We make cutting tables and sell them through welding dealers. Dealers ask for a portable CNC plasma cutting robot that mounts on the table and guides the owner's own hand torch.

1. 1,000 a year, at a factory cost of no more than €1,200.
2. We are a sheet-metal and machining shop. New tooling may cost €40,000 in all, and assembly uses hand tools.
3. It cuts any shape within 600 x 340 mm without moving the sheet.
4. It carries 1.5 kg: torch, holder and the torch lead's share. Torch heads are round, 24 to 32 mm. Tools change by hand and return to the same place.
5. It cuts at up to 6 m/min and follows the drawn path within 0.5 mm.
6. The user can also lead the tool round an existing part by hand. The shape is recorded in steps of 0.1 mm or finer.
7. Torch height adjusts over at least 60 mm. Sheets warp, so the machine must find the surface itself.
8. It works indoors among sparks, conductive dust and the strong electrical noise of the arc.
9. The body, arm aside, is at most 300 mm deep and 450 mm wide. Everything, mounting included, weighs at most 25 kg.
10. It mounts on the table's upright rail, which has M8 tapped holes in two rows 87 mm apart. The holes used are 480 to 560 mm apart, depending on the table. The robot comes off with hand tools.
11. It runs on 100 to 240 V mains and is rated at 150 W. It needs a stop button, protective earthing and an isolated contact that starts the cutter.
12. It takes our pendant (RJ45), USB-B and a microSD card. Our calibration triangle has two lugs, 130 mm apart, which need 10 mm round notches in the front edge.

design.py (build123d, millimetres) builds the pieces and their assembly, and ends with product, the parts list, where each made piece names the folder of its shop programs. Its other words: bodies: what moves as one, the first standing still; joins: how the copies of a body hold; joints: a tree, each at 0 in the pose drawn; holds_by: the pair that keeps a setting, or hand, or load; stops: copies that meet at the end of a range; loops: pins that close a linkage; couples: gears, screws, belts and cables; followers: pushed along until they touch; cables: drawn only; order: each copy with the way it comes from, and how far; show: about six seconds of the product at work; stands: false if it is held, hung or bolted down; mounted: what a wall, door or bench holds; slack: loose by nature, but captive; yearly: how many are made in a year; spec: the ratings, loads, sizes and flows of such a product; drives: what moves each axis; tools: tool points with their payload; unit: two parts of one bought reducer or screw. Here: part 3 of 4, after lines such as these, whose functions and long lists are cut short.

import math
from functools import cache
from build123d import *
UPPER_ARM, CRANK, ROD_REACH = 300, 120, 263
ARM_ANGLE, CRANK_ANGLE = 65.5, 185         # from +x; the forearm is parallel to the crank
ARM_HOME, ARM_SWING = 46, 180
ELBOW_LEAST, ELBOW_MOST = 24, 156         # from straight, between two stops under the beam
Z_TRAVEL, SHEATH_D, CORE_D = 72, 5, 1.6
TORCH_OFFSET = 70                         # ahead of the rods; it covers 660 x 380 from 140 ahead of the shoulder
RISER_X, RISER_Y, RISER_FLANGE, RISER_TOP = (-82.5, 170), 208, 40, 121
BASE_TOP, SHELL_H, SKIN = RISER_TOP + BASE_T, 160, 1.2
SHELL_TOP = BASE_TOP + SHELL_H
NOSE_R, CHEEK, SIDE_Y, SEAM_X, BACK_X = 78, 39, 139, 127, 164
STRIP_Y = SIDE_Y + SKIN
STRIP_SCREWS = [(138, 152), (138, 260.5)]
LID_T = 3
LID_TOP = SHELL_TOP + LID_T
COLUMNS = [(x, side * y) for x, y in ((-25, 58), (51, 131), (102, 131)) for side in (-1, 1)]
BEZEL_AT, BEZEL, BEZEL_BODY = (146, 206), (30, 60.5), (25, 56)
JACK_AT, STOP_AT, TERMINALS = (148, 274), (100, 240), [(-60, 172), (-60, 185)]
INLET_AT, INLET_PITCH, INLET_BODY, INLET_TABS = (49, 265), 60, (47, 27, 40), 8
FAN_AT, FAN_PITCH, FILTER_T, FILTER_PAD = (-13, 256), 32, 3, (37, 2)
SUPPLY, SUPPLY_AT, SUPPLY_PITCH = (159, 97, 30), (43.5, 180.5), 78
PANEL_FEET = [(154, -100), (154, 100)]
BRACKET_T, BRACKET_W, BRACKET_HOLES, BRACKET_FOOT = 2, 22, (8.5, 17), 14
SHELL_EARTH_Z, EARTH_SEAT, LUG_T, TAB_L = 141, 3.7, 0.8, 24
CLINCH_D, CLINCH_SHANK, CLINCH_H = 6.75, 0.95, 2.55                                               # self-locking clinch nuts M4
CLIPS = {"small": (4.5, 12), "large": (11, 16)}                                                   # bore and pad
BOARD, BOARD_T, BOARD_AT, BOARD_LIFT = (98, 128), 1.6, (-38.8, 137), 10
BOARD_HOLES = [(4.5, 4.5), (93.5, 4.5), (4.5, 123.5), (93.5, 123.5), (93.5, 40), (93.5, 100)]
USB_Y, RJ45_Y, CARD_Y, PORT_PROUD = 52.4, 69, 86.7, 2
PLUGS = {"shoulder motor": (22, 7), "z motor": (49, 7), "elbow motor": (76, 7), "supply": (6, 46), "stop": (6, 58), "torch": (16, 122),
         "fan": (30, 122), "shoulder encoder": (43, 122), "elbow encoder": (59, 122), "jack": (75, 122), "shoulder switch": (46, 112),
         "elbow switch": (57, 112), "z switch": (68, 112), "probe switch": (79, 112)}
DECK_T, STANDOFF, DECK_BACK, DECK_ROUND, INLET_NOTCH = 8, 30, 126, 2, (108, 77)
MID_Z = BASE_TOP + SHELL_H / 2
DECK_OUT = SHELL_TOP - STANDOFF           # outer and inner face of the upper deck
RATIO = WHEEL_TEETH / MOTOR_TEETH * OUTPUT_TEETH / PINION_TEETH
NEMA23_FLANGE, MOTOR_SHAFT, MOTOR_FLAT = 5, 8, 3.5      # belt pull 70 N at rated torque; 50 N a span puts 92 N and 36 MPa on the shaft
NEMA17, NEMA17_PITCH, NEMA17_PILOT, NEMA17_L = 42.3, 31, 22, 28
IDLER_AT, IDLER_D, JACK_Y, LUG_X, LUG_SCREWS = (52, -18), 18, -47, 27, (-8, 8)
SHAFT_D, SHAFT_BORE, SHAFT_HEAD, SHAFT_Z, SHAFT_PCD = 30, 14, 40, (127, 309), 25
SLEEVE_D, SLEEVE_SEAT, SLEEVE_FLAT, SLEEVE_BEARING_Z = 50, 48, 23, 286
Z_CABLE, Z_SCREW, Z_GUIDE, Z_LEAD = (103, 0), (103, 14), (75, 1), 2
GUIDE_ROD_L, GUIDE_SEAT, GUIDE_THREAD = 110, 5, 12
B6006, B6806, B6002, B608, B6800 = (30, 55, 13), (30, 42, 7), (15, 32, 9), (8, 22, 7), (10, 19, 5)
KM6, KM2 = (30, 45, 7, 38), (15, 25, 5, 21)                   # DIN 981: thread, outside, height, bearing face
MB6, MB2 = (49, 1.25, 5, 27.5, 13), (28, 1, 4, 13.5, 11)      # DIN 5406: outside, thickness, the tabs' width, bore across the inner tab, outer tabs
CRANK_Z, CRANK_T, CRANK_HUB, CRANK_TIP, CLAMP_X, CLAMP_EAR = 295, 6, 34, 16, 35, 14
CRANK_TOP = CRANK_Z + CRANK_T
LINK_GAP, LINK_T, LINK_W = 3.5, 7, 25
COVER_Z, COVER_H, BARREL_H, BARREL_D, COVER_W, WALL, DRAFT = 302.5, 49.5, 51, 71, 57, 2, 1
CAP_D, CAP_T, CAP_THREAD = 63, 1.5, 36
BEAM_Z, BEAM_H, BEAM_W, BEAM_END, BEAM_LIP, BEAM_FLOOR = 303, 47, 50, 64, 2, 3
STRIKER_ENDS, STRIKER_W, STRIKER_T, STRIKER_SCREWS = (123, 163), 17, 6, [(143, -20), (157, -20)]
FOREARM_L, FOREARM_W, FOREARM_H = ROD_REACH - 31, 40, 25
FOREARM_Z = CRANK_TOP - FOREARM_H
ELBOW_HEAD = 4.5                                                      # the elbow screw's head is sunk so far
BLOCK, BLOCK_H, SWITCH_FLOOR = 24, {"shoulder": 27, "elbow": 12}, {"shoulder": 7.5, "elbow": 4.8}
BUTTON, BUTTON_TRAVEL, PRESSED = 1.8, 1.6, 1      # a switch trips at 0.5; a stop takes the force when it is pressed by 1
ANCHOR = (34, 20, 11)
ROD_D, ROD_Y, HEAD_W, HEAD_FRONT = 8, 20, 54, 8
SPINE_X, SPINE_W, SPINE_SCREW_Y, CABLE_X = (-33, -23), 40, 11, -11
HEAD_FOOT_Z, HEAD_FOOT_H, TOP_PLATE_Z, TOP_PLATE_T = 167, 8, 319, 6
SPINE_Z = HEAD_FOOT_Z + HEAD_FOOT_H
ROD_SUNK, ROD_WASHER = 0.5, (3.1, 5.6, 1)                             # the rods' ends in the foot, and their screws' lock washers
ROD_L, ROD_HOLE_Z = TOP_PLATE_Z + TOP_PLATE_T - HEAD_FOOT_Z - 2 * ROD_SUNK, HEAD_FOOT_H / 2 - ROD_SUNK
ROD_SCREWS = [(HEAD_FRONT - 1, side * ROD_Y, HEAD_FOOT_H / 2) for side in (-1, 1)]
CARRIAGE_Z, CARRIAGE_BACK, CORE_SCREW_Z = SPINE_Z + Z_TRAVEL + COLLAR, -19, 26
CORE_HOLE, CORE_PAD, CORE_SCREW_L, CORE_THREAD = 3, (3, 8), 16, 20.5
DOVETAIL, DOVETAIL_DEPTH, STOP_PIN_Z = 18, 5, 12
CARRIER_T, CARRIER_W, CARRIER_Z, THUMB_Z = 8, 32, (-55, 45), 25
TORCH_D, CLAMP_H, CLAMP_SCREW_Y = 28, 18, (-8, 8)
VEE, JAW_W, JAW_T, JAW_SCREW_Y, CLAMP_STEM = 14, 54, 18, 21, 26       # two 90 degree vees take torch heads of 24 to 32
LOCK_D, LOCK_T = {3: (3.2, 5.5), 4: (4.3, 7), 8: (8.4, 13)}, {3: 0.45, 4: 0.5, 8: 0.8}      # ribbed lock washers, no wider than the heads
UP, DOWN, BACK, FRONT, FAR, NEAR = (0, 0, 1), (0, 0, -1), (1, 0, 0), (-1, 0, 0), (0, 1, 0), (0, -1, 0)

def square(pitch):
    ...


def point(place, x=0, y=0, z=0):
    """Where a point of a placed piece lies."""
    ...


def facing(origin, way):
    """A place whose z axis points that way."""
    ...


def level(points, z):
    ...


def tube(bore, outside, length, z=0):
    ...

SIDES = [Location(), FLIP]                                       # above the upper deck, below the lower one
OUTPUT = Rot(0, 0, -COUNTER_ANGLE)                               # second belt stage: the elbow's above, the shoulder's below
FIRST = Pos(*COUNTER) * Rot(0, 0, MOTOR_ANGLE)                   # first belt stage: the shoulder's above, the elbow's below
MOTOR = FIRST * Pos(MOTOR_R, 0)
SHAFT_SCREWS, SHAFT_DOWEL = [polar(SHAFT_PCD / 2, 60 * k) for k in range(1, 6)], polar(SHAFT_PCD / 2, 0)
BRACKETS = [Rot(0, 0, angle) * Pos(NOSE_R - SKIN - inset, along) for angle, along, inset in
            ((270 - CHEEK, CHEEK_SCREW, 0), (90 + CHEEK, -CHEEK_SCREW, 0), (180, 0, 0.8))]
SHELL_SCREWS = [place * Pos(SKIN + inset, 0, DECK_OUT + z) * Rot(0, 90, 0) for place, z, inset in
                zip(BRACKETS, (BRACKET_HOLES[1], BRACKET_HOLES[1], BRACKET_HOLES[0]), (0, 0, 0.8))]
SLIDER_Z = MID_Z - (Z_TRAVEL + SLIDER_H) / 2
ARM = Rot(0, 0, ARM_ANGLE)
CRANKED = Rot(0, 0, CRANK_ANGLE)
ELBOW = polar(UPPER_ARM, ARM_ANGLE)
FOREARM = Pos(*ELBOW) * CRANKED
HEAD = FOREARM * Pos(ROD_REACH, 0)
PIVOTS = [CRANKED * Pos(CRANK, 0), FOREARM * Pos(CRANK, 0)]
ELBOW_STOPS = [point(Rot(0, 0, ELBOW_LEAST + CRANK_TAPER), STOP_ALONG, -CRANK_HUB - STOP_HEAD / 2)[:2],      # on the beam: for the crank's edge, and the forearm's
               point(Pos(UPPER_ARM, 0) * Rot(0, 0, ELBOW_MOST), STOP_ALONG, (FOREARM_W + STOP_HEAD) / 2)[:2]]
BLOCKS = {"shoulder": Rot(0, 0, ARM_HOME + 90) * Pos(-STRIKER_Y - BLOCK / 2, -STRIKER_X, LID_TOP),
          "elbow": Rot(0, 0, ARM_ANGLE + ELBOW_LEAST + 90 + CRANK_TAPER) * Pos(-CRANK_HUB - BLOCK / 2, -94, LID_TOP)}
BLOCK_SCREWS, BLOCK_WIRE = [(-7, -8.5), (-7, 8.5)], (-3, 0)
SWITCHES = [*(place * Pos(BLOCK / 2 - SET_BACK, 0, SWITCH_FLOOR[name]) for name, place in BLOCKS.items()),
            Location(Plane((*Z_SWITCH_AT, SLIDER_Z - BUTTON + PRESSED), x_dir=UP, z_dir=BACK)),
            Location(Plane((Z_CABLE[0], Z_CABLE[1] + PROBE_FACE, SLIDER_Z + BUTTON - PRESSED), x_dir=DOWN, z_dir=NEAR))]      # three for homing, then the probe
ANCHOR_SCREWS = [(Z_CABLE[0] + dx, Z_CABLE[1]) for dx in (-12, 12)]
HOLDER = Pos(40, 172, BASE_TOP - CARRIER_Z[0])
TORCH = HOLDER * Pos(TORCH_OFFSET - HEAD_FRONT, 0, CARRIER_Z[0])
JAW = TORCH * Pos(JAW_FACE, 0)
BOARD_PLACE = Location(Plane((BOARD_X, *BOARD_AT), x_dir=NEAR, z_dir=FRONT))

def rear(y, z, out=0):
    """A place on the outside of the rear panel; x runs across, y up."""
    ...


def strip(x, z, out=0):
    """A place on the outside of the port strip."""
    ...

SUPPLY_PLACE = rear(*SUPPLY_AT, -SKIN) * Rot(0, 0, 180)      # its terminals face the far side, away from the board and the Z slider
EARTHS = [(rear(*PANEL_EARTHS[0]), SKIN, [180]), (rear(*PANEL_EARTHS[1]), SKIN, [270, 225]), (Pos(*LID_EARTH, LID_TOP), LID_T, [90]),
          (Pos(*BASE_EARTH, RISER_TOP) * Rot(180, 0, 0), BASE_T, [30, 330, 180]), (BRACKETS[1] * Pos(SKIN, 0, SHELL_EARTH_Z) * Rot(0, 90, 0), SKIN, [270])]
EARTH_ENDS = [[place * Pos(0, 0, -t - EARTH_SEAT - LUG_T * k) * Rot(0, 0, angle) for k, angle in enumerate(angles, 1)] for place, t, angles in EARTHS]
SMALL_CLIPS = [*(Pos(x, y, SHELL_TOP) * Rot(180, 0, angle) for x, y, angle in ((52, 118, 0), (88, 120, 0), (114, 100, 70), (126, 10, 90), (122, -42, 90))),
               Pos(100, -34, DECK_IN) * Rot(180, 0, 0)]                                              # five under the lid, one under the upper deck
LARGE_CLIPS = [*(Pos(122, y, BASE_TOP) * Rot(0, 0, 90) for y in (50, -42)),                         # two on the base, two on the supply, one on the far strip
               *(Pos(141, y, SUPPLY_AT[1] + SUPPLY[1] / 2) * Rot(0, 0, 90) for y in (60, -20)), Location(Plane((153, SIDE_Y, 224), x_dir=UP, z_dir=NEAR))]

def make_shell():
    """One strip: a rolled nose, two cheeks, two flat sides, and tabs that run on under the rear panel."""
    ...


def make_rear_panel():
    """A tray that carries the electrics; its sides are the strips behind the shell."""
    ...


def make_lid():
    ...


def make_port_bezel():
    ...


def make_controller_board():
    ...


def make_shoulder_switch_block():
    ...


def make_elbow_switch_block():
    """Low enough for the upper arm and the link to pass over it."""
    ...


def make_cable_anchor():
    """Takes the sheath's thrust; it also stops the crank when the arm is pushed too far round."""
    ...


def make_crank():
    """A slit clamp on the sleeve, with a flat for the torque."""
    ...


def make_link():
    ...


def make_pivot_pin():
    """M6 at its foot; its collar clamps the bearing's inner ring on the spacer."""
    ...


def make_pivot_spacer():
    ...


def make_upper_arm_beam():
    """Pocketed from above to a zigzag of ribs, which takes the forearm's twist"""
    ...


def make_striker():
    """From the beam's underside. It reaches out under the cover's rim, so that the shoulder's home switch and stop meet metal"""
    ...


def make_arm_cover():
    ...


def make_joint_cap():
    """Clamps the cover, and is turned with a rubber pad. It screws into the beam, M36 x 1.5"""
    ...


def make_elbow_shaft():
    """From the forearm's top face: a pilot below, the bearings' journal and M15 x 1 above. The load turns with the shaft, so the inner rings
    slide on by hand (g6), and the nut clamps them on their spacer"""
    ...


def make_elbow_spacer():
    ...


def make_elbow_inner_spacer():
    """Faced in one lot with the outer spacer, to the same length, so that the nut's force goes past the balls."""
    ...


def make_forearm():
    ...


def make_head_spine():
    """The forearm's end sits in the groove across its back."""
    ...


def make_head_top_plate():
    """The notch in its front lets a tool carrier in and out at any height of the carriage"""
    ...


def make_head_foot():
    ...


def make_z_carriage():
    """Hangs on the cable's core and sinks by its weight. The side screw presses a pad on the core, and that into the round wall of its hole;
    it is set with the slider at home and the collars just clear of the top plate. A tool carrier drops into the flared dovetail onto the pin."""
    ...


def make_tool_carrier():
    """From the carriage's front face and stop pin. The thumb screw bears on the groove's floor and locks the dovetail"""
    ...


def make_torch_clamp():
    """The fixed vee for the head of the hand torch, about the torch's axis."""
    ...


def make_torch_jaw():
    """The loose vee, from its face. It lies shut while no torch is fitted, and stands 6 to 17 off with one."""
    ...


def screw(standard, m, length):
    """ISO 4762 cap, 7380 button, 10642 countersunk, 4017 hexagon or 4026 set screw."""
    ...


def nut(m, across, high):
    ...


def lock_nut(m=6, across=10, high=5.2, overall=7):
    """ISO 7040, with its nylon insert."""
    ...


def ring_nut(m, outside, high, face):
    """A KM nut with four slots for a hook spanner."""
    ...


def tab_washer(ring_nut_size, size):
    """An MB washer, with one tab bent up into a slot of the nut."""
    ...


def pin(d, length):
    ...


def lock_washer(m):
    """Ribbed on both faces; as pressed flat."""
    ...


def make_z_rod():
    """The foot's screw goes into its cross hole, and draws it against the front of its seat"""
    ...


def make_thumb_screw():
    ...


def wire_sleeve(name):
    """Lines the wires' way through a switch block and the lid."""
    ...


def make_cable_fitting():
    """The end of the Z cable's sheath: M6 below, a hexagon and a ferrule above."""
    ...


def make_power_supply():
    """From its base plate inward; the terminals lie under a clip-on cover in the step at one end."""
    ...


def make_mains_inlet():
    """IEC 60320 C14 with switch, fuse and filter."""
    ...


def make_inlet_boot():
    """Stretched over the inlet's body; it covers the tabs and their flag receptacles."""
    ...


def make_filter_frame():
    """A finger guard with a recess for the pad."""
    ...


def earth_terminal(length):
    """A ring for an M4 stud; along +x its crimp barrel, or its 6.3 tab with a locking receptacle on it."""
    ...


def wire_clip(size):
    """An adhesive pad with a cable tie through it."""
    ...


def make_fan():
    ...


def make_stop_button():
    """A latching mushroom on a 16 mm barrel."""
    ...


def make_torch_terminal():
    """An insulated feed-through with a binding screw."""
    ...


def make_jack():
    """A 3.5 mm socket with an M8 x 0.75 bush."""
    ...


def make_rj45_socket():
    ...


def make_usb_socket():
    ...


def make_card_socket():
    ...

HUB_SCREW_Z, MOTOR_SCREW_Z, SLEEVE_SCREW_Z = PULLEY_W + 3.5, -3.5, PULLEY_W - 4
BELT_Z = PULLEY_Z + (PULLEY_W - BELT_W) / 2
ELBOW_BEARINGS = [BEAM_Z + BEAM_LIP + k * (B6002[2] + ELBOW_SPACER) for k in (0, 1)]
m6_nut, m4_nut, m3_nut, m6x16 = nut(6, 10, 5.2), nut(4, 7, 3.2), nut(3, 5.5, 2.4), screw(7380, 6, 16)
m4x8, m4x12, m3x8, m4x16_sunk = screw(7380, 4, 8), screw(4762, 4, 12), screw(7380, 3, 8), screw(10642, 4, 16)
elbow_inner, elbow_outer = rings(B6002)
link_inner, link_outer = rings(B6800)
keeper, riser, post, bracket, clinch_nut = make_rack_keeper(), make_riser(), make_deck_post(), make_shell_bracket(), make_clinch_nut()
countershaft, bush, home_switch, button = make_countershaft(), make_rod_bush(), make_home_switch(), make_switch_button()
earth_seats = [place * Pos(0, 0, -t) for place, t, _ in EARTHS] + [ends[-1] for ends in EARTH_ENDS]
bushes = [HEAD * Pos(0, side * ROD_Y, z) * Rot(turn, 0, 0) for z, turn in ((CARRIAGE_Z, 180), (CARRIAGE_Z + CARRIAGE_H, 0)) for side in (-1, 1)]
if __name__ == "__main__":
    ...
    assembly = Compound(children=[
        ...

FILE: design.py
        Pos(0, 0, BASE_TOP) * make_shell(),  # Shell-1
        *[Location(Plane((x, s * (SIDE_Y - SKIN), z), BACK, (0, -s, 0))) * clinch_nut for s in (-1, 1) for x, z in STRIP_SCREWS],  # Clinch nut
        *[place * m4x8 for place in SHELL_SCREWS],  # Shell screw
        Pos(0, 0, 0) * make_rear_panel(),  # Rear panel-1
        *[Pos(*p) * clinch_nut for p in level(PANEL_FEET, BASE_TOP + SKIN)],  # Clinch nut
        *[place * Location(Plane((-BRACKET_T, 0, DECK_OUT + BRACKET_HOLES[k]), FAR, FRONT)) * clinch_nut for place, k in zip(BRACKETS, (1, 1, 0))],  # Clinch nut
        *[facing((x, s * STRIP_Y, z), (0, s, 0)) * m4x8 for s in (-1, 1) for x, z in STRIP_SCREWS],  # Shell screw
        *[facing(p, DOWN) * screw(10642, 4, 10) for p in level(PANEL_FEET, RISER_TOP)],  # Panel screw
        *[BOARD_PLACE * Pos(*p, -BOARD_LIFT) * tube(3, 4.2, BOARD_LIFT) for p in BOARD_HOLES],  # Board standoff
        BOARD_PLACE * make_controller_board(),  # Controller board-1
        *[BOARD_PLACE * Pos(*p, BOARD_T) * screw(7380, 3, 6) for p in BOARD_HOLES],  # Board screw
        BOARD_PLACE * Pos(BOARD[0] + PORT_PROUD, RJ45_Y, BOARD_T) * make_rj45_socket(),  # RJ45 socket-1
        BOARD_PLACE * Pos(BOARD[0] + PORT_PROUD, USB_Y, BOARD_T) * make_usb_socket(),  # USB socket-1
        BOARD_PLACE * Pos(BOARD[0], CARD_Y, BOARD_T) * make_card_socket(),  # Card socket-1
        strip(*BEZEL_AT) * make_port_bezel(),  # Port bezel-1
        strip(*JACK_AT, -SKIN) * make_jack(),  # Jack-1
        strip(*JACK_AT) * Rot(0, 0, 10) * nut(8, 10, 2),  # Jack nut-1
        SUPPLY_PLACE * make_power_supply(),  # Power supply-1
        *[rear(*SUPPLY_AT) * Pos(s * SUPPLY_PITCH / 2, 0) * lock_washer(3) for s in (-1, 1)],  # Supply lock washer
        *[rear(*SUPPLY_AT, LOCK_T[3]) * Pos(s * SUPPLY_PITCH / 2, 0) * screw(7380, 3, 4) for s in (-1, 1)],  # Supply screw
        rear(*INLET_AT) * make_mains_inlet(),  # Mains inlet-1
        rear(*INLET_AT) * make_inlet_boot(),  # Inlet boot-1
        *[rear(*INLET_AT, 2.5) * Pos(s * INLET_PITCH / 2, 0) * m3x8 for s in (-1, 1)],  # Inlet screw
        *[rear(*INLET_AT, -SKIN - 2.4) * Pos(s * INLET_PITCH / 2, 0) * m3_nut for s in (-1, 1)],  # Inlet nut
        rear(*FAN_AT, -SKIN) * make_fan(),  # Fan-1
        rear(*FAN_AT) * tube(0, *FILTER_PAD),  # Filter pad-1
        rear(*FAN_AT) * make_filter_frame(),  # Filter frame-1
        *[rear(*FAN_AT, FILTER_T) * Pos(*p) * screw(7380, 3, 20) for p in square(FAN_PITCH)],  # Fan screw
        *[rear(*FAN_AT, -SKIN - 10 - 2.4) * Pos(*p) * m3_nut for p in square(FAN_PITCH)],  # Fan nut
        rear(*STOP_AT) * make_stop_button(),  # Stop button-1
        rear(*STOP_AT, -SKIN - 4) * nut(16, 18, 4),  # Stop button nut-1
        *[rear(*p) * make_torch_terminal() for p in TERMINALS],  # Torch terminal
        *[rear(*p, -SKIN - 3) * nut(6, 10, 3) for p in TERMINALS],  # Terminal nut
        *[place * Rot(180, 0, 0) * tube(0, 4, 16) for place, *_ in EARTHS],  # Earth stud
        *[place * Pos(0, 0, -0.5) * tube(4.3, 8, 0.5) for place in earth_seats],  # Earth washer
        *[place * Pos(0, 0, -EARTH_SEAT) * m4_nut for place in earth_seats],  # Earth nut
        EARTH_ENDS[0][0] * earth_terminal(16),  # Earth lug-1
        *[place * earth_terminal(TAB_L) for ends in EARTH_ENDS[1:] for place in ends],  # Earth tab
        *[place * wire_clip("small") for place in SMALL_CLIPS],  # Small wire clip
        *[place * wire_clip("large") for place in LARGE_CLIPS],  # Large wire clip

        Pos(0, 0, SHELL_TOP) * make_lid(),  # Lid-1
        *[Pos(*p) * screw(7380, 5, 12) for p in level(COLUMNS, LID_TOP)],  # Lid screw
        BLOCKS["shoulder"] * make_shoulder_switch_block(),  # Shoulder switch block-1
        BLOCKS["elbow"] * make_elbow_switch_block(),  # Elbow switch block-1
        BLOCKS["shoulder"] * Pos(*BLOCK_WIRE) * wire_sleeve("shoulder"),  # Long wire sleeve-1
        BLOCKS["elbow"] * Pos(*BLOCK_WIRE) * wire_sleeve("elbow"),  # Short wire sleeve-1
        *[place * facing((*p, -LID_T), DOWN) * m3x8 for place in BLOCKS.values() for p in BLOCK_SCREWS],  # Block screw
        Pos(*Z_CABLE, LID_TOP) * make_cable_anchor(),  # Cable anchor-1
        *[facing(p, DOWN) * lock_washer(4) for p in level(ANCHOR_SCREWS, SHELL_TOP)],  # Anchor lock washer
        *[facing(p, DOWN) * screw(7380, 4, 12) for p in level(ANCHOR_SCREWS, SHELL_TOP - LOCK_T[4])],  # Anchor screw
        Pos(*Z_CABLE, LID_TOP + ANCHOR[2]) * make_cable_fitting(),  # Cable fitting-1

        CRANKED * Pos(0, 0, CRANK_Z) * make_crank(),  # Crank-1
        CRANKED * facing((-CLAMP_X, -CLAMP_EAR, CRANK_Z + CRANK_T / 2), NEAR) * screw(4762, 3, 25),  # Crank screw-1
        ARM * Pos(0, 0, BEAM_Z) * make_upper_arm_beam(),  # Upper arm beam-1
        ARM * Pos(*SHAFT_DOWEL, SHAFT_Z[1] - 7) * pin(4, 16),  # Shaft dowel-1
        *[ARM * Pos(*p, BEAM_Z + 18) * screw(4762, 5, 20) for p in SHAFT_SCREWS],  # Beam screw
        *[ARM * facing(p, DOWN) * screw(4762, 5, 10) for p in level(ELBOW_STOPS, BEAM_Z)],  # Elbow stop screw
        *[ARM * Pos(*p) * lock_nut(5, 8, 4.7, 6.2) for p in level(ELBOW_STOPS, BEAM_Z + BEAM_FLOOR)],  # Elbow stop nut
        ARM * Pos(0, 0, BEAM_Z) * make_striker(),  # Striker-1
        *[ARM * facing(p, DOWN) * screw(10642, 5, 16) for p in level(STRIKER_SCREWS, BEAM_Z - STRIKER_T)],  # Striker screw
        ARM * Pos(0, 0, COVER_Z) * make_arm_cover(),  # Arm cover-1
        *[Pos(*p, COVER_Z + BARREL_H - CAP_T) * make_joint_cap() for p in ((0, 0), ELBOW)],  # Joint cap
        *[Pos(*ELBOW, z) * elbow_outer for z in ELBOW_BEARINGS],  # Elbow bearing outer
        *[Pos(*ELBOW, z) * elbow_inner for z in ELBOW_BEARINGS],  # Elbow bearing inner
        Pos(*ELBOW, ELBOW_BEARINGS[0] + B6002[2]) * make_elbow_spacer(),  # Elbow spacer-1
        facing((*ELBOW, ELBOW_BEARINGS[1]), DOWN) * make_elbow_inner_spacer(),  # Elbow inner spacer-1
        Pos(*ELBOW, CRANK_TOP) * make_elbow_shaft(),  # Elbow shaft-1
        Pos(*ELBOW, ELBOW_BEARINGS[1] + B6002[2]) * tab_washer(KM2, MB2),  # Elbow tab washer-1
        Pos(*ELBOW, ELBOW_BEARINGS[1] + B6002[2] + MB2[1]) * ring_nut(*KM2),  # Elbow nut-1
        FOREARM * Pos(0, 0, FOREARM_Z) * make_forearm(),  # Forearm-1
        Pos(*ELBOW, FOREARM_Z + ELBOW_HEAD) * lock_washer(8),  # Elbow lock washer-1
        facing((*ELBOW, FOREARM_Z + ELBOW_HEAD), DOWN) * screw(7380, 8, 16),  # Elbow screw-1
        PIVOTS[0] * Rot(0, 0, ARM_ANGLE - CRANK_ANGLE) * Pos(0, 0, CRANK_TOP + LINK_GAP) * make_link(),  # Link-1
        *[place * Pos(0, 0, CRANK_TOP + LINK_GAP) * link_outer for place in PIVOTS],  # Link bearing outer
        *[place * Pos(0, 0, CRANK_TOP + LINK_GAP) * link_inner for place in PIVOTS],  # Link bearing inner
        *[place * Pos(0, 0, CRANK_TOP) * make_pivot_spacer() for place in PIVOTS],  # Pivot spacer
        *[place * Pos(0, 0, CRANK_TOP) * make_pivot_pin() for place in PIVOTS],  # Pivot pin

        HEAD * Pos(0, 0, SPINE_Z) * make_head_spine(),  # Head spine-1
        *[HEAD * facing((SPINE_X[1], s * SPINE_SCREW_Y, FOREARM_Z + FOREARM_H / 2), BACK) * screw(10642, 5, 20) for s in (-1, 1)],  # Spine screw
        HEAD * Pos(0, 0, TOP_PLATE_Z) * make_head_top_plate(),  # Head top plate-1
        HEAD * Pos(0, 0, HEAD_FOOT_Z) * make_head_foot(),  # Head foot-1
        *[HEAD * facing((sum(SPINE_X) / 2, s * SPINE_SCREW_Y, z), way) * m4x16_sunk
          for z, way in ((TOP_PLATE_Z + TOP_PLATE_T, UP), (HEAD_FOOT_Z, DOWN)) for s in (-1, 1)],  # Head screw
        *[HEAD * Pos(0, s * ROD_Y, HEAD_FOOT_Z + ROD_SUNK) * make_z_rod() for s in (-1, 1)],  # Z rod

        *[HEAD * facing((x, y, HEAD_FOOT_Z + z), BACK) * tube(*ROD_WASHER) for x, y, z in ROD_SCREWS],  # Rod lock washer
        *[HEAD * facing((x + ROD_WASHER[2], y, HEAD_FOOT_Z + z), BACK) * m3x8 for x, y, z in ROD_SCREWS],  # Rod screw
        HEAD * Pos(CABLE_X, 0, TOP_PLATE_Z + TOP_PLATE_T) * make_cable_fitting(),  # Cable fitting-2
        HEAD * Pos(0, 0, CARRIAGE_Z) * make_z_carriage(),  # Z carriage-1
        *[place * bush for place in bushes],  # Rod bush
        HEAD * facing((CABLE_X, CORE_D / 2, CARRIAGE_Z + CORE_SCREW_Z), FAR) * pin(*CORE_PAD),  # Core pad-1
        HEAD * facing((CABLE_X, CORE_D / 2 + CORE_PAD[1] + CORE_SCREW_L, CARRIAGE_Z + CORE_SCREW_Z), FAR) * screw(7380, 4, CORE_SCREW_L),  # Core screw-1
        HEAD * facing((HEAD_FRONT - DOVETAIL_DEPTH - 6, 0, CARRIAGE_Z + STOP_PIN_Z), BACK) * pin(4, 10),  # Tool stop pin-1

        HOLDER * make_tool_carrier(),  # Tool carrier-1
        TORCH * make_torch_clamp(),  # Torch clamp-1
        HOLDER * facing((CARRIER_T - 5, 0, CARRIER_Z[0] + CLAMP_H / 2), BACK) * pin(4, 10),  # Holder dowel-1
        *[HOLDER * facing((0, y, CARRIER_Z[0] + CLAMP_H / 2), FRONT) * screw(10642, 5, 16) for y in CLAMP_SCREW_Y],  # Holder screw
        JAW * make_torch_jaw(),  # Torch jaw-1
        *[JAW * facing((JAW_T, s * JAW_SCREW_Y, CLAMP_H / 2), BACK) * screw(4017, 5, 45) for s in (-1, 1)],  # Torch screw
        HOLDER * facing((16 - DOVETAIL_DEPTH, 0, THUMB_Z), BACK) * make_thumb_screw(),  # Thumb screw-1
    ])


# ================================================================ product
RED, BLACK, ANODISED = "#b4261c paint", "#1e1d1c paint", "#161616 anodised"
SHEET_STEEL, STEEL, STRONG_STEEL, ALLOY = "steel DC01", "mild steel S235", "structural steel S355", "aluminium 6061-T6"


def made(name, material, finish, *threads):
    return {name: {"folder": name.lower().replace(" ", "_"), "material": material, "finish": finish, **({"threads": list(threads)} if threads else {})}}


def bought(name, finish, material, grams, *threads):
    return {"bought": name, "finish": finish, "material": material, "grams": grams, **({"threads": list(threads)} if threads else {})}


def thread(d, pitch, z0, z1, at=(0, 0), male=False):
    return {"male": male, "d": d, "pitch": pitch, "from": [*at, z0], "to": [*at, z1]}


def copies(name, *numbers):
    """Names of copies: one number counts them, two give the first and the last, more list them."""
    numbers = range(1, numbers[0] + 1) if len(numbers) == 1 else range(numbers[0], numbers[1] + 1) if len(numbers) == 2 else numbers
    return [f"{name}-{k}" for k in numbers]


def put(what, way=None, travel=40):
    what = [what] if isinstance(what, str) else what
    return {"put": what, "from": list(way), "travel": travel} if way else {"put": what}


def heading(place, way):
    """A direction of a placed piece."""
    return tuple(round(a - b, 6) for a, b in zip(point(place, *way), point(place)))


def hinge(name, on, moves, at, z, **more):
    return {"name": name, "type": "hinge", "on": on, "moves": moves, "at": [*at[:2], z], "axis": list(UP), **more}


def lead(d, finish, *way, riding=0):
    """A wire inside the body, through these points; so many of the first ride on the Z slider."""
    ways = [Vector(*way[min(k + 1, len(way) - 1)]) - Vector(*way[max(k - 1, 0)]) for k in range(len(way))]
    return {"d": d, "finish": finish, "through": [["z slider" if k < riding else "frame", list(p), list(w.normalized())] for k, (p, w) in enumerate(zip(way, ways))]}


def plug(name, across=0):
    """The way straight into a plug on the board."""
    x, y = PLUGS[name]
    return [point(BOARD_PLACE, x + across, y, high) for high in (16, BOARD_T)]


def pair(name, ends, *way, riding=0):
    """Two wires from a part's terminals, side by side to the board's plug of that name."""
    return [lead(1.2, finish, end, *[(x + 0.5 * side, y + 0.4 * side, z + 0.2 * side) for x, y, z in way], *plug(name, -1.25 * side), riding=riding)
            for end, finish, side in zip(ends, ("red plastic", "black plastic"), (1, -1))]


def switch_pins(k, contact="NC"):
    """One of a switch's two contacts, and its common pin."""
    return [point(SWITCHES[k], -9.5, y, 2.9) for y in ({"NC": 4, "NO": 0}[contact], -4)]


def through_block(name):
    floor = SWITCH_FLOOR[name]
    return [point(BLOCKS[name], *BLOCK_WIRE, z) for z in (floor + 1, floor - 2, -LID_T, -LID_T - 2)]


def supply_terminal(k):
    """L, N, earth, two minus and two plus, from the bottom up; the way into one of them from the strip's open side, under its cover."""
    return [point(SUPPLY_PLACE, along - SUPPLY[0] / 2, 9.5 * (3 - k), -13.8) for along in (0, 9)]


def lug(k, wire=0):
    """The way out of a terminal on an earth stud."""
    return [point(EARTH_ENDS[k][wire], (TAB_L if k else 16) + along, 0, LUG_T / 2) for along in (-3, 3)]


def inlet_tab(k):
    return point(rear(*INLET_AT), 8, 8 * (k - 1), 2 - INLET_BODY[2] - INLET_TABS)


def clipped(size, k, way=1, across=0, high=0):
    """The way through a wire clip."""
    place = (SMALL_CLIPS if size == "small" else LARGE_CLIPS)[k]
    return [point(place, way * along, across, 2 + CLIPS[size][0] / 2 + high) for along in (-4, 4)]


def along_base(across, high):
    """From the far side's motor to the board's side, behind the Z motor."""
    behind = [(128.5, y, BASE_TOP + 7.5 + 2 * high) for y in (34, -14)]
    return [*clipped("large", 0, -1, across, high), *behind, *clipped("large", 1, -1, across, high)]


def along_supply(across, high):
    return [*clipped("large", 2, -1, across, high), *clipped("large", 3, -1, across, high)]


def mains_way(by=0):
    """Inside the sleeve, from the inlet's boot down the far corner to the supply's cover."""
    way = [(118, 69, 263), (118, 77, 263), (125, 92, 264), (140, 114, 262), (151, 128, 247), *clipped("large", 4, -1, -1.5), (157.5, 133.5, 202), (157.5, 133.5, 178)]
    return [(x + by, y, z) for x, y, z in way]


def earth_steps(k):
    """A toothed washer bites the masked sheet under the first nut; a second washer and nut hold the terminals."""
    place, before = EARTHS[k - 1][0], sum(len(ends) for ends in EARTH_ENDS[1:k - 1])
    terminals = ["Earth lug-1"] if k == 1 else [f"Earth tab-{before + n + 1}" for n in range(len(EARTH_ENDS[k - 1]))]
    stack = [f"Earth washer-{k}", f"Earth nut-{k}", *terminals, f"Earth washer-{k + len(EARTHS)}", f"Earth nut-{k + len(EARTHS)}"]
    return [put(f"Earth stud-{k}", heading(place, UP), 20), *[put(name, heading(place, DOWN), 18) for name in stack]]


def belt_steps(k):
    """With motor and idler backed off, each belt is hooked over its small, flanged pulley and slides sideways onto the large one."""
    outer = heading(SIDES[k - 1], UP)
    return [{"put": [f"Motor belt-{k}"], "in_place": "wound"}, put(f"Counter wheel-{k}", outer),
            {"group": f"pinion {k}", "steps": [put(f"Counter pinion-{k}"), {"put": [f"Output belt-{k}"], "in_place": "wound"}]}, put(f"@pinion {k}", outer, 60)]


def bearing(name, k):
    return [f"{name} bearing outer-{k}", f"{name} bearing inner-{k}"]


def deck_steps(k, name):
    """What a deck carries before the two are joined: a motor with its pulley and encoder, and a belt tensioner."""
    side = SIDES[k - 1]
    outer, inner = heading(side, UP), heading(side, DOWN)
    return [{"group": f"motor {k}", "steps": [put([f"Arm motor-{k}", f"Arm motor shaft-{k}"]), put(f"Encoder hub-{k}", inner),
                                              put(f"Encoder set screw-{k}", heading(side * MOTOR, BACK), 10), put(f"Encoder-{k}", inner),
                                              put(f"Motor pulley-{k}", outer), put(f"Motor set screw-{k}", heading(side * MOTOR, BACK), 10)]},
            put(f"{name}-1"), put(f"@motor {k}", inner), put(copies("Motor screw", 4 * k - 3, 4 * k), outer), put(copies("Motor nut", 4 * k - 3, 4 * k), inner, 60),
            put(f"Idler slide-{k}", inner), put(f"Idler washer-{k + 2}", outer), put(f"Slide screw-{k}", outer),
            put(f"Idler washer-{k}", outer), put([f"Idler core-{k}", f"Idler roller-{k}"], outer),
            put(f"Idler screw-{k}", outer), put(f"Jack lug-{k}", inner), put(copies("Lug screw", 2 * k - 1, 2 * k), outer),
            put(f"Jack screw-{k}", heading(side * OUTPUT, FRONT))]


def switch_steps(k, way, travel=15):
    return [put([f"Home switch-{k}" if k < 4 else "Probe switch-1", f"Switch button-{k}"], way, travel), put(copies("Switch screw", 2 * k - 1, 2 * k), way, travel)]


MOTOR_NAME, Z_MOTOR_NAME = "NEMA 23 stepper motor 1.2 Nm 2 A, 8 mm shaft for 100 N radial at 20, rear shaft 6.35", "NEMA 17 stepper motor 0.2 Nm 1 A with lead screw Tr8x2 and nut"
ENCODER_NAME, SWITCH_NAME = "incremental encoder 2048 lines 5 V", "sealed changeover micro switch 30 V 0.1 A, plunger travel 1.6"
IDLER_NAME = "smooth idler pulley 18 x 18 with ball bearings, bore 5"
FITTING_TOP = 9
Z_ARCH = [      # about a metre long, so that it bends no tighter than 100 anywhere over the sheet
    ["frame", [*Z_CABLE, LID_TOP + ANCHOR[2] + 2], list(UP)], ["frame", [*Z_CABLE, LID_TOP + ANCHOR[2] + FITTING_TOP], [0.1, 0, 1]],
    ["frame", [Z_CABLE[0] + 18, Z_CABLE[1] + 4, 500], [0, 0.1, 1]], ["upper arm", [0, 140, 720], [-0.68, 0.73, 0]],
    ["forearm", list(point(HEAD, CABLE_X, 0, 510)), list(DOWN)], ["forearm", list(point(HEAD, CABLE_X, 0, TOP_PLATE_Z + TOP_PLATE_T + 2)), list(DOWN)]]
STANDARD = {      # set screws, jack screws, the pivot pins and all screws on the arm and head without a lock of their own go in with medium threadlocker
    "ISO4017 M8x12": ["Table bolt"], "ISO7380 M6x12": ["Keeper screw"], "ISO7380 M6x16": ["Riser screw", "Base screw"],
    "ISO4032 M6": ["Keeper nut"], "ISO7040 M6": ["Riser nut", "Base nut"], "ISO10642 M5x16": ["Column screw", "Holder screw", "Striker screw"],
    "ISO4026 M4x5": ["Sleeve set screw", "Counter set screw", "Motor set screw"], "ISO7380 M4x12": ["Anchor screw"], "ISO7380 M5x20": ["Motor screw"],
    "ISO4032 M5": ["Motor nut"], "ISO4762 M5x10": ["Elbow stop screw", "Slide screw"], "ISO7040 M5": ["Elbow stop nut"], "ISO4017 M5x45": ["Torch screw"], "ISO2338 3x8": ["Core pad"],
    "ISO4762 M5x35": ["Idler screw"], "ISO7380 M4x16": ["Lug screw", "Core screw"], "ISO7380 M4x8": ["Bracket screw", "Shell screw"],
    "ISO4762 M4x40 fully threaded": ["Jack screw"],      # to the head, so that it draws the idler's slide through its whole run
    "ISO4762 M3x8": ["Z motor screw"], "ISO4762 M3x12": ["Z nut screw"], "ISO4026 M3x3": ["Encoder set screw"], "ISO4762 M2x10": ["Switch screw"],
    "ISO10642 M4x10": ["Panel screw"], "STANDOFF M3x10": ["Board standoff"], "ISO7380 M3x6": ["Board screw", "Lead clip screw"],
    "ISO7380 M3x8": ["Inlet screw", "Block screw", "Rod screw"], "ISO4762 M4x12": ["Housing screw", "Guide screw"], "ISO4032 M3": ["Inlet nut", "Fan nut"], "ISO7380 M3x20": ["Fan screw"],
    "ISO4035 M6": ["Terminal nut"], "ISO4032 M4": ["Earth nut"], "ISO7380 M5x12": ["Lid screw"], "ISO4762 M3x25": ["Crank screw"],
    "ISO2338 4x16": ["Shaft dowel"], "ISO4762 M5x20": ["Beam screw"], "ISO7380 M8x16": ["Elbow screw"], "ISO10642 M5x20": ["Spine screw"],
    "ISO10642 M4x16": ["Head screw"], "ISO7380 M3x4": ["Supply screw"], "ISO2338 4x10": ["Tool stop pin", "Holder dowel"],
    "STUD M4x16": ["Earth stud"], "BEARING 6002": ["Elbow bearing outer", "Elbow bearing inner"],
    "BEARING 608": ["Counter bearing outer", "Counter bearing inner"], "BEARING 6800": ["Link bearing outer", "Link bearing inner"]}
BRIGHT_SCREWS = ("Keeper screw", "Base screw", "Riser screw", "Lid screw", "Rod screw")

product = {
    "name": "Portable CNC plasma cutting robot on a table rack",
    "yearly": 1000,
    "pieces": {
        **made("Cross plate", STEEL, "#3a332e paint"), **made("Rack arm left", STRONG_STEEL, BLACK), **made("Rack arm right", STRONG_STEEL, BLACK),
        **made("Rack keeper", STEEL, BLACK), **made("Riser", STEEL, BLACK), **made("Base plate", STEEL, BLACK), **made("Lid", STEEL, BLACK),
        **made("Shell", SHEET_STEEL, RED), **made("Rear panel", SHEET_STEEL, RED), **made("Shell bracket", SHEET_STEEL, "zinc steel"),
        **made("Port bezel", "ABS V0", "#1c1c1c plastic"), **made("Controller board", "FR4", "green"),
        **made("Shoulder switch block", ALLOY, ANODISED), **made("Elbow switch block", ALLOY, ANODISED), **made("Cable anchor", ALLOY, ANODISED),
        **made("Upper deck", ALLOY, "aluminium"), **made("Lower deck", ALLOY, "aluminium"), **made("Deck post", ALLOY, "aluminium"),
        **made("Shoulder housing", ALLOY, "aluminium"), **made("Crank sleeve", ALLOY, "aluminium"),
        **made("Main shaft", "steel C45", "steel"), **made("Countershaft", "steel C45", "steel"), **made("Elbow shaft", "steel C45", "steel"),
        **made("Shaft spacer", ALLOY, "aluminium"), **made("Sleeve spacer", ALLOY, "aluminium"), **made("Pulley spacer", ALLOY, "aluminium"),
        **made("Elbow spacer", ALLOY, "aluminium"), **made("Elbow inner spacer", ALLOY, "aluminium"),
        **made("Idler slide", ALLOY, "aluminium"), **made("Jack lug", ALLOY, "aluminium"),
        **made("Z slider", "acetal (POM)", "white plastic"),
        **made("Crank", ALLOY, "#a8141c anodised", thread(6, 1, 0, CRANK_T, (CRANK, 0))), **made("Link", ALLOY, ANODISED),
        **made("Pivot pin", "free-cutting steel 11SMnPb30", "blackened steel", thread(6, 1, 1.5, -CRANK_T, male=True)),
        **made("Pivot spacer", "free-cutting steel 11SMnPb30", "blackened steel"),
        **made("Upper arm beam", ALLOY, ANODISED, *[thread(CAP_THREAD, 1.5, BEAM_H, BEAM_H - 7, (x, 0)) for x in (0, UPPER_ARM)]),
        **made("Arm cover", "ABS V0", "#141312 plastic"), **made("Joint cap", ALLOY, "aluminium", thread(CAP_THREAD, 1.5, -2.5, -7.5, male=True)),
        **made("Forearm", ALLOY, ANODISED, thread(6, 1, FOREARM_H, FOREARM_H - 9, (CRANK, 0))),
        **made("Striker", ALLOY, ANODISED), **made("Head spine", ALLOY, ANODISED), **made("Head top plate", ALLOY, ANODISED), **made("Head foot", ALLOY, ANODISED),
        **made("Z carriage", ALLOY, ANODISED), **made("Rod bush", "phosphor bronze", "phosphor bronze"),
        **made("Tool carrier", ALLOY, ANODISED), **made("Torch clamp", ALLOY, ANODISED), **made("Torch jaw", ALLOY, ANODISED),
        **made("Bearing spacer", ALLOY, "aluminium"), **made("Core nipple", "brass C360", "brass"),
        **{name: {"bought": size, **({"finish": "stainless steel"} if name in BRIGHT_SCREWS else {})} for size, names in STANDARD.items() for name in names},
        "Standoff": bought("hexagon standoff M5 x 30, 8 across flats", "aluminium", ALLOY, 3, thread(5, 0.8, 0, STANDOFF)),
        "Clinch nut": bought("self-clinching lock nut M4 with two spring jaws, for a 6.75 hole", "zinc steel", STEEL, 0.6, thread(4, 0.7, CLINCH_H, -CLINCH_SHANK)),
        "Rod lock washer": bought("spring lock washer DIN 7980 for M3", "stainless steel", "stainless spring steel 301", 0.1),
        "Main bearing outer": bought("ball bearing 6006-2Z 30 x 55 x 13", "steel", "bearing steel 100Cr6", 80),
        "Main bearing inner": bought("ball bearing 6006-2Z 30 x 55 x 13", "steel", "bearing steel 100Cr6", 38),
        "Sleeve bearing outer": bought("ball bearing 6806-2Z 30 x 42 x 7", "steel", "bearing steel 100Cr6", 16),
        "Sleeve bearing inner": bought("ball bearing 6806-2Z 30 x 42 x 7", "steel", "bearing steel 100Cr6", 10),
        "Shaft key": bought("parallel key DIN 6885 A 8 x 7 x 14", "steel", "steel C45", 5),
        "Counter key": bought("parallel key DIN 6885 A 2 x 2 x 20", "steel", "steel C45", 0.6),
        "Sleeve key": bought("parallel key DIN 6885 A 6 x 6 x 14", "steel", "steel C45", 3.5),
        "Shaft nut": bought("ring nut DIN 981 KM6 M30x1.5", "steel", "steel C45", 43, thread(30, 1.5, 0, 7)),
        "Elbow nut": bought("ring nut DIN 981 KM2 M15x1", "steel", "steel C45", 10, thread(15, 1, 0, 5)),
        "Shaft tab washer": bought("tab washer DIN 5406 MB6", "steel", SHEET_STEEL, 8), "Elbow tab washer": bought("tab washer DIN 5406 MB2", "steel", SHEET_STEEL, 3),
        "Main wave spring": bought("bearing preload wave spring for a 55 bore, 4 high free, 150 N at 2", "steel", "spring steel", 3),
        "Sleeve wave spring": bought("bearing preload wave spring for a 42 bore, 4 high free, 90 N at 2", "steel", "spring steel", 1.5),
        "Shoulder pulley": bought("timing pulley HTD 3M 72 teeth for 15 mm, no flanges, bore 30 with keyway", "aluminium", ALLOY, 132),
        "Elbow pulley": bought("timing pulley HTD 3M 72 teeth for 15 mm, no flanges, bore 50 with keyway", "aluminium", ALLOY, 72,
                               {"male": False, "d": 4, "pitch": 0.7, "from": [SLEEVE_D / 2 + 2.8, 0, SLEEVE_SCREW_Z], "to": [33, 0, SLEEVE_SCREW_Z]}),
        "Counter wheel": bought("timing pulley HTD 3M 72 teeth for 15 mm, no flanges, webbed, bore 8 with keyway", "aluminium", ALLOY, 102,
                                {"male": False, "d": 4, "pitch": 0.7, "from": [5, 0, HUB_SCREW_Z], "to": [11, 0, HUB_SCREW_Z]}),
        "Counter pinion": bought("timing pulley HTD 3M 24 teeth for 15 mm, bore 8 with keyway", "aluminium", ALLOY, 19,
                                 {"male": False, "d": 4, "pitch": 0.7, "from": [5, 0, HUB_SCREW_Z], "to": [10, 0, HUB_SCREW_Z]}),
        "Motor pulley": bought("timing pulley HTD 3M 24 teeth for 15 mm, bore 8", "aluminium", ALLOY, 19,
                               {"male": False, "d": 4, "pitch": 0.7, "from": [MOTOR_SHAFT / 2, 0, MOTOR_SCREW_Z], "to": [9, 0, MOTOR_SCREW_Z]}),
        "Motor belt": bought("high-torque timing belt 270-3M-15, glass cord", "black rubber", "rubber CR", 10),
        "Output belt": bought("high-torque timing belt 309-3M-15, glass cord", "black rubber", "rubber CR", 11),
        "Arm motor": bought(MOTOR_NAME, "#2a2a2c paint", STEEL, 668),
        "Arm motor shaft": bought(MOTOR_NAME, "steel", "steel C45", 34),
        "Encoder": bought(ENCODER_NAME, "black plastic", "PBT-GF30", 16),
        "Encoder hub": bought(ENCODER_NAME, "aluminium", ALLOY, 2, {"male": False, "d": 3, "pitch": 0.5, "from": [3.185, 0, 4], "to": [6.5, 0, 4]}),
        "Idler core": bought(IDLER_NAME, "steel", "bearing steel 100Cr6", 5), "Idler roller": bought(IDLER_NAME, "aluminium", ALLOY, 12),
        "Idler washer": bought("large washer ISO 7093 M5", "zinc steel", STEEL, 1.5),
        "Z motor": bought(Z_MOTOR_NAME, "#2a2a2c paint", STEEL, 150, *[thread(3, 0.5, 0, -7, p) for p in square(NEMA17_PITCH)]),
        "Z lead screw": bought(Z_MOTOR_NAME, "stainless steel", "stainless steel 304", 70), "Z nut": bought(Z_MOTOR_NAME, "brass", "brass C360", 12),
        "Z guide rod": bought(f"hardened ground shaft 8 h6 x {GUIDE_ROD_L}, one end tapped M4", "chrome", "hardened shaft steel", 42, thread(4, 0.7, 0, GUIDE_THREAD)),
        **{f"{name} lock washer": bought(f"ribbed lock washer for M{m}, {LOCK_D[m][0]} x {LOCK_D[m][1]} x {LOCK_T[m]}", "blackened steel", "spring steel", grams)
           for name, m, grams in (("Supply", 3, 0.05), ("Anchor", 4, 0.1), ("Guide", 4, 0.1), ("Elbow", 8, 0.5))},
        "Z rod": bought(f"hardened ground shaft 8 h6 x {ROD_L}, hard chromed, one end cross-tapped M3", "chrome", "hardened shaft steel", 62,
                        {"male": False, "d": 3, "pitch": 0.5, "from": [ROD_D / 2, 0, ROD_HOLE_Z], "to": [-ROD_D / 2, 0, ROD_HOLE_Z]}),
        **{name: bought(SWITCH_NAME, "#2f7d4f plastic", "PBT-GF30", 0.6) for name in ("Home switch", "Probe switch")},
        "Switch button": bought(SWITCH_NAME, "white plastic", "acetal (POM)", 0.05),
        "Cable fitting": bought("Bowden cable end fitting M6 for a 5 mm sheath", "blackened steel", STEEL, 5, thread(6, 1, 0, -6, male=True)),
        "RJ45 socket": bought("RJ45 socket, shielded, right angle", "nickel", "brass C260", 4),
        "USB socket": bought("USB-B socket, right angle", "nickel", "brass C260", 3),
        "Card socket": bought("microSD card socket", "stainless steel", "stainless steel 304", 1),
        "Jack": bought("panel jack 3.5 mm, M8x0.75 bush", "nickel", "brass C360", 4, thread(8, 0.75, 0, 4.5, male=True)),
        "Jack nut": bought("jack nut M8x0.75, 10 across flats", "nickel", "brass C360", 0.6, thread(8, 0.75, 0, 2)),
        "Power supply": bought("enclosed power supply LRS-150F, 100 to 240 V in, 24 V 6.5 A 150 W, with terminal cover", "aluminium", "aluminium 5052-H32", 480,
                               *[thread(3, 0.5, 0, -3.5, (s * SUPPLY_PITCH / 2, 0)) for s in (-1, 1)]),
        "Mains inlet": bought("mains inlet IEC C14 250 V 10 A with two-pole switch, fuse T3.15 A and filter", "black plastic", "PA6-GF30 V0", 80),
        "Inlet boot": bought("insulating boot for a 47 x 27 inlet module", "black rubber", "rubber EPDM", 14),
        "Filter frame": bought("filter holder for a 40 mm fan", "black plastic", "PC V0", 3), "Filter pad": bought("washable filter foam, 45 ppi, 37 x 2", "black foam", "foam", 0.1),
        "Small wire clip": bought("self-adhesive tie mount 12 x 12 with cable tie", "white plastic", "PA6", 0.5),
        "Large wire clip": bought("self-adhesive tie mount 16 x 16 with cable tie", "white plastic", "PA6", 0.9),
        "Lead clip": bought("screw-on tie mount M3 with cable tie", "white plastic", "PA6", 0.3),
        "Earth tab": bought("earth tab 6.3 for M4 with locking receptacle", "tin", "brass C260", 1.5),
        "Fan": bought("fan 40 x 10, 24 V 1.5 W", "black plastic", "PBT-GF30 V0", 16),
        "Stop button": bought("latching emergency stop button 16 mm, normally closed, 30 V 8 A", "#b0201c plastic", "PC V0", 16, thread(16, 1, 0, -12, male=True)),
        "Stop button nut": bought("panel nut M16x1", "black plastic", "PA6-GF30", 1, thread(16, 1, 0, 4)),
        "Torch terminal": bought("insulated feed-through screw terminal M6, 60 V 5 A", "black plastic", "bakelite", 3, thread(6, 1, 0, -5.5, male=True)),
        "Thumb screw": bought("knurled thumb screw DIN 464 M5x16", "zinc steel", STEEL, 16, thread(5, 0.8, 0, -16, male=True)),
        "Earth lug": bought("ring terminal M4", "tin", "copper", 0.7), "Earth washer": bought("toothed lock washer DIN 6798 A 4.3", "zinc steel", "spring steel", 0.1),
        "Long wire sleeve": bought("silicone sleeving, bore 3, 12 long", "black rubber", "silicone", 0.1),
        "Short wire sleeve": bought("silicone sleeving, bore 3, 9 long", "black rubber", "silicone", 0.1),
    },
    "bodies": {
        "frame": ["Base plate-1"],
        "upper arm": ["Main shaft-1", *copies("Main bearing inner", 2), *copies("Sleeve bearing inner", 2), *copies("Shaft spacer", 2), "Sleeve spacer-1", "Bearing spacer-1",
                      "Shaft key-1", "Shoulder pulley-1", "Shaft tab washer-1", "Shaft nut-1", "Upper arm beam-1", "Shaft dowel-1", *copies("Beam screw", 5), "Arm cover-1",
                      *copies("Joint cap", 2), *copies("Elbow bearing outer", 2), "Elbow spacer-1", *copies("Elbow stop screw", 2), *copies("Elbow stop nut", 2),
                      "Striker-1", *copies("Striker screw", 2)],
        "crank": ["Crank sleeve-1", *copies("Sleeve bearing outer", 2), "Elbow pulley-1", "Sleeve key-1", "Sleeve set screw-1", "Sleeve wave spring-1",
                  "Crank-1", "Crank screw-1", "Pivot pin-1", "Pivot spacer-1", "Link bearing inner-1"],
        "link": ["Link-1", *copies("Link bearing outer", 2)],
        "forearm": ["Forearm-1", "Elbow shaft-1", *copies("Elbow bearing inner", 2), "Elbow inner spacer-1", "Elbow tab washer-1", "Elbow nut-1",
                    "Elbow lock washer-1", "Elbow screw-1", "Pivot pin-2", "Pivot spacer-2",
                    "Link bearing inner-2", "Head spine-1", *copies("Spine screw", 2), "Head top plate-1", "Head foot-1", *copies("Head screw", 4),
                    *copies("Z rod", 2), *copies("Rod lock washer", 2), *copies("Rod screw", 2), "Cable fitting-2"],
        "carriage": ["Z carriage-1", *copies("Rod bush", 4), "Core pad-1", "Core screw-1", "Tool stop pin-1"],
        **{f"{name} countershaft": [f"Countershaft-{k}", f"Counter wheel-{k}", f"Counter pinion-{3 - k}",
                                    *[f"{piece}-{end}" for piece in ("Counter bearing inner", "Pulley spacer", "Counter key", "Counter set screw") for end in (k, 5 - k)]]
           for k, name in ((1, "shoulder"), (2, "elbow"))},
        **{f"{name} rotor": [f"Arm motor shaft-{k}", f"Encoder hub-{k}", f"Encoder set screw-{k}", f"Motor pulley-{k}", f"Motor set screw-{k}"]
           for k, name in ((1, "shoulder"), (2, "elbow"))},
        "elbow idler": ["Idler roller-1"], "shoulder idler": ["Idler roller-2"],
        "z screw": ["Z lead screw-1"], "z slider": ["Z slider-1", "Z nut-1", *copies("Z nut screw", 2), "Probe switch-1", *copies("Switch screw", 7, 8),
                                                    "Lead clip-1", "Lead clip screw-1"],
        "core end": ["Core nipple-1"],
        "shoulder button": ["Switch button-1"], "elbow button": ["Switch button-2"], "z button": ["Switch button-3"], "probe button": ["Switch button-4"],
    },
    "joins": [
        ["Main bearing outer-1", "Shoulder housing-1", "press"], ["Sleeve bearing outer-2", "Crank sleeve-1", "press"],
        *[[f"Counter bearing outer-{k}", "Upper deck-1" if k < 3 else "Lower deck-1", "press"] for k in (1, 2, 3, 4)],
        *[[f"Counter bearing inner-{k}", f"Countershaft-{min(k, 5 - k)}", "press"] for k in (1, 2, 3, 4)],
        *[[f"Elbow bearing outer-{k}", "Upper arm beam-1", "press"] for k in (1, 2)],
        *[[f"Link bearing outer-{k}", "Link-1", "press"] for k in (1, 2)],
        *[[f"Clinch nut-{k}", "Shell-1" if k < 5 else "Rear panel-1", "press"] for k in range(1, 7)],
        *[[f"Clinch nut-{6 + k}", f"Shell bracket-{k}", "press"] for k in (1, 2, 3)], *[[name, "Rear panel-1", "press"] for name in copies("Board standoff", 6)],
        *[[f"Earth stud-{k}", name, "press"] for k, name in enumerate(("Rear panel-1", "Rear panel-1", "Lid-1", "Base plate-1", "Shell-1"), 1)],
        *[[name, "Lid-1", "glue"] for name in copies("Small wire clip", 5)], ["Small wire clip-6", "Upper deck-1", "glue"], ["Inlet boot-1", "Mains inlet-1", "press"],
        *[[f"Large wire clip-{k}", name, "glue"] for k, name in enumerate(("Base plate-1", "Base plate-1", "Power supply-1", "Power supply-1", "Rear panel-1"), 1)],
        *[[name, "Controller board-1", "solder"] for name in ("RJ45 socket-1", "USB socket-1", "Card socket-1")],
        *[[name, "Z carriage-1", "press"] for name in (*copies("Rod bush", 4), "Tool stop pin-1")],
        *[[f"Encoder-{k}", f"Arm motor-{k}", "glue"] for k in (1, 2)],      # by its adhesive pad
        ["Holder dowel-1", "Torch clamp-1", "press"], ["Torch clamp-1", "Base plate-1", "rests"],
        ["Long wire sleeve-1", "Shoulder switch block-1", "press"], ["Short wire sleeve-1", "Elbow switch block-1", "press"],
        ["Shaft dowel-1", "Main shaft-1", "press"], ["Crank-1", "Crank sleeve-1", "clamp"], ["Port bezel-1", "Rear panel-1", "glue"],
    ],
    "joints": [      # the crank has its own limits against the lid, 90 to 338 from +x: the elbow's switch block and the cable anchor; cutting needs 160 to 299
        hinge("shoulder", "frame", "upper arm", (0, 0), BEAM_Z, range=[ARM_HOME - ARM_ANGLE, ARM_HOME + ARM_SWING - ARM_ANGLE],
              after={"elbow": -10}),
        hinge("elbow", "upper arm", "forearm", ELBOW, BEAM_Z, range=[bend - CRANK_ANGLE + ARM_ANGLE for bend in (ELBOW_LEAST, ELBOW_MOST)]),
        {"name": "z", "type": "slide", "on": "forearm", "moves": "carriage", "at": list(point(HEAD, 0, 0, CARRIAGE_Z)), "axis": list(UP), "range": [-Z_TRAVEL, 0]},
        hinge("crank", "upper arm", "crank", (0, 0), CRANK_Z), hinge("link", "crank", "link", point(PIVOTS[0]), CRANK_TOP + LINK_GAP),
        *[hinge(f"{name} {what}", "frame", f"{name} {what}", point(place), MID_Z)
          for side, name in zip(SIDES, ("shoulder", "elbow")) for what, place in (("countershaft", side * FIRST), ("rotor", side * MOTOR))],
        *[hinge(f"{name} idler", "frame", f"{name} idler", point(side * OUTPUT, *IDLER_AT), point(side, 0, 0, BELT_Z)[2]) for side, name in zip(SIDES, ("elbow", "shoulder"))],
        hinge("z screw", "frame", "z screw", Z_SCREW, BASE_TOP + STANDOFF),
        {"name": "z slider", "type": "slide", "on": "frame", "moves": "z slider", "at": [*Z_GUIDE, SLIDER_Z], "axis": list(UP), "range": [0, Z_TRAVEL]},
        {"name": "float", "type": "slide", "on": "z slider", "moves": "core end", "at": [*Z_CABLE, SLIDER_Z], "axis": list(UP), "range": [-2.5, 0],
         "slack": True, "holds_by": "load"},      # the carriage's weight keeps the nipple seated; away from home it can lag further
        *[{"name": f"{name} button", "type": "slide", "on": "z slider" if name == "probe" else "frame", "moves": f"{name} button", "at": list(point(place, 0, 0, 2.9)),
           "axis": list(heading(place, BACK)), "range": [pressed - BUTTON_TRAVEL, pressed]}
          for name, place, pressed in zip(("shoulder", "elbow", "z", "probe"), SWITCHES, (0, 0, PRESSED, PRESSED))],
    ],
    "stops": [{"joint": "z", "at": 0, "between": ["Rod bush-3", "Head top plate-1"]}, {"joint": "z", "at": -Z_TRAVEL, "between": ["Rod bush-1", "Head foot-1"]},
              {"joint": "shoulder", "at": ARM_HOME - ARM_ANGLE, "between": ["Striker-1", "Shoulder switch block-1"]},
              {"joint": "elbow", "at": ELBOW_LEAST - CRANK_ANGLE + ARM_ANGLE, "between": ["Crank-1", "Elbow stop screw-1"]},
              {"joint": "elbow", "at": ELBOW_MOST - CRANK_ANGLE + ARM_ANGLE, "between": ["Forearm-1", "Elbow stop screw-2"]}],
    "loops": [{"between": ["link", "forearm"], "at": list(point(PIVOTS[1], 0, 0, CRANK_TOP + LINK_GAP)), "axis": list(UP)}],
    "couples": [
        {"follows": "shoulder countershaft", "drive": "shoulder", "between": ["Counter pinion-2", "Shoulder pulley-1"], "belt": "Output belt-2"},
        {"follows": "shoulder rotor", "drive": "shoulder countershaft", "between": ["Motor pulley-1", "Counter wheel-1"], "belt": "Motor belt-1"},
        {"follows": "shoulder idler", "drive": "shoulder", "between": ["Idler roller-2", "Shoulder pulley-1"], "belt": "Output belt-2", "crossed": True},
        {"follows": "elbow countershaft", "drive": "crank", "between": ["Counter pinion-1", "Elbow pulley-1"], "belt": "Output belt-1"},
        {"follows": "elbow rotor", "drive": "elbow countershaft", "between": ["Motor pulley-2", "Counter wheel-2"], "belt": "Motor belt-2"},
        {"follows": "elbow idler", "drive": "crank", "between": ["Idler roller-1", "Elbow pulley-1"], "belt": "Output belt-1", "crossed": True},
        {"follows": "z slider", "drive": "z", "ratio": -1, "cable": True},
        {"follows": "z screw", "drive": "z slider", "ratio": -360 / Z_LEAD, "between": ["Z lead screw-1", "Z nut-1"], "unit": True},
    ],
    "followers": [{"joint": f"{name} button", "between": [f"Switch button-{k}", presses], "toward": 1}
                  for k, (name, presses) in enumerate((("shoulder", "Striker-1"), ("elbow", "Crank-1"), ("z", "Z slider-1"), ("probe", "Core nipple-1")), 1)],
    "drives": [      # rated: the motor at running current and speed; peak: its holding torque, both less the belts' loss
        {"joint": "shoulder", "by": ["Arm motor-1", "Arm motor shaft-1"], "rated": 0.8 * RATIO * 0.95, "peak": 1.2 * RATIO * 0.95, "speed": 60},
        {"joint": "elbow", "by": ["Arm motor-2", "Arm motor shaft-2"], "rated": 0.8 * RATIO * 0.95, "peak": 1.2 * RATIO * 0.95, "speed": 60, "with": "shoulder"},
        {"joint": "z", "by": ["Z motor-1", "Z lead screw-1"], "rated": 40, "peak": 100, "speed": 20},
    ],
    "tools": [{"on": "Z carriage-1", "at": list(point(HEAD, TORCH_OFFSET, 0, CARRIAGE_Z)), "payload_kg": 1.5}],
    # Mains, 100 to 240 V 3 A: inlet (switch, fuse, filter) to the supply's L and N, under a boot, a sleeve and a cover all the way, in the far corner.
    # The incoming earth has a stud of its own. A second stud on the rear panel feeds the supply and the base plate, and that feeds lid and shell,
    # each wire on its own tab. The drive unit is bonded to the base by its bare columns; the supply's minus is linked to its earth terminal.
    # 24 V 6.5 A: supply to the board's supply plug; it feeds the fan (which blows filtered air in), the 5 V converter (encoders, pendant, 1 A) and from that 3.3 V (logic, 0.3 A).
    # Motor rail, 24 V 4 A: through the stop button's closed contact (stop plug) to the three drivers and the torch relay's coil.
    # Shoulder and elbow motor, 2 A rms (2.8 peak), and Z motor, 1 A rms: a TMC2660 each, four cores to the plug of that name. No brakes.
    # Two encoders (four cores), three home switches, the probe switch and the jack for stylus or sled: a processor input each, on the plug of that name.
    # Home switches (COM-NC) open when pressed, the probe (COM-NO) when it is let go at the sheet; so a broken lead reads as tripped, and stops the move.
    # Homing, at low current and with the encoders watching for a stall: Z up; the crank toward straight, to its switch or the elbow's stop; both together
    # to the crank's switch; last the shoulder alone to its own. The elbow is never folded further than it stood.
    # Plugs differ wherever their pins do: supply JST VH, stop NV, motors XH 4, encoders PH 4, switches XH 2, jack XH 3, fan PH 2, torch XA 2.
    # Torch start: the relay's dry contact, from the torch plug to the two rear terminals. The pendant plugs into the RJ45 socket.
    # Every lead from the body to the rear panel has a service loop, and is plugged with the panel standing 100 out; the lid's and the shell's earth wires
    # are plugged to the base through the same opening.
    "cables": [
        {"d": SHEATH_D, "finish": "black plastic", "through": Z_ARCH},      # the Z cable's sheath, lined with PTFE
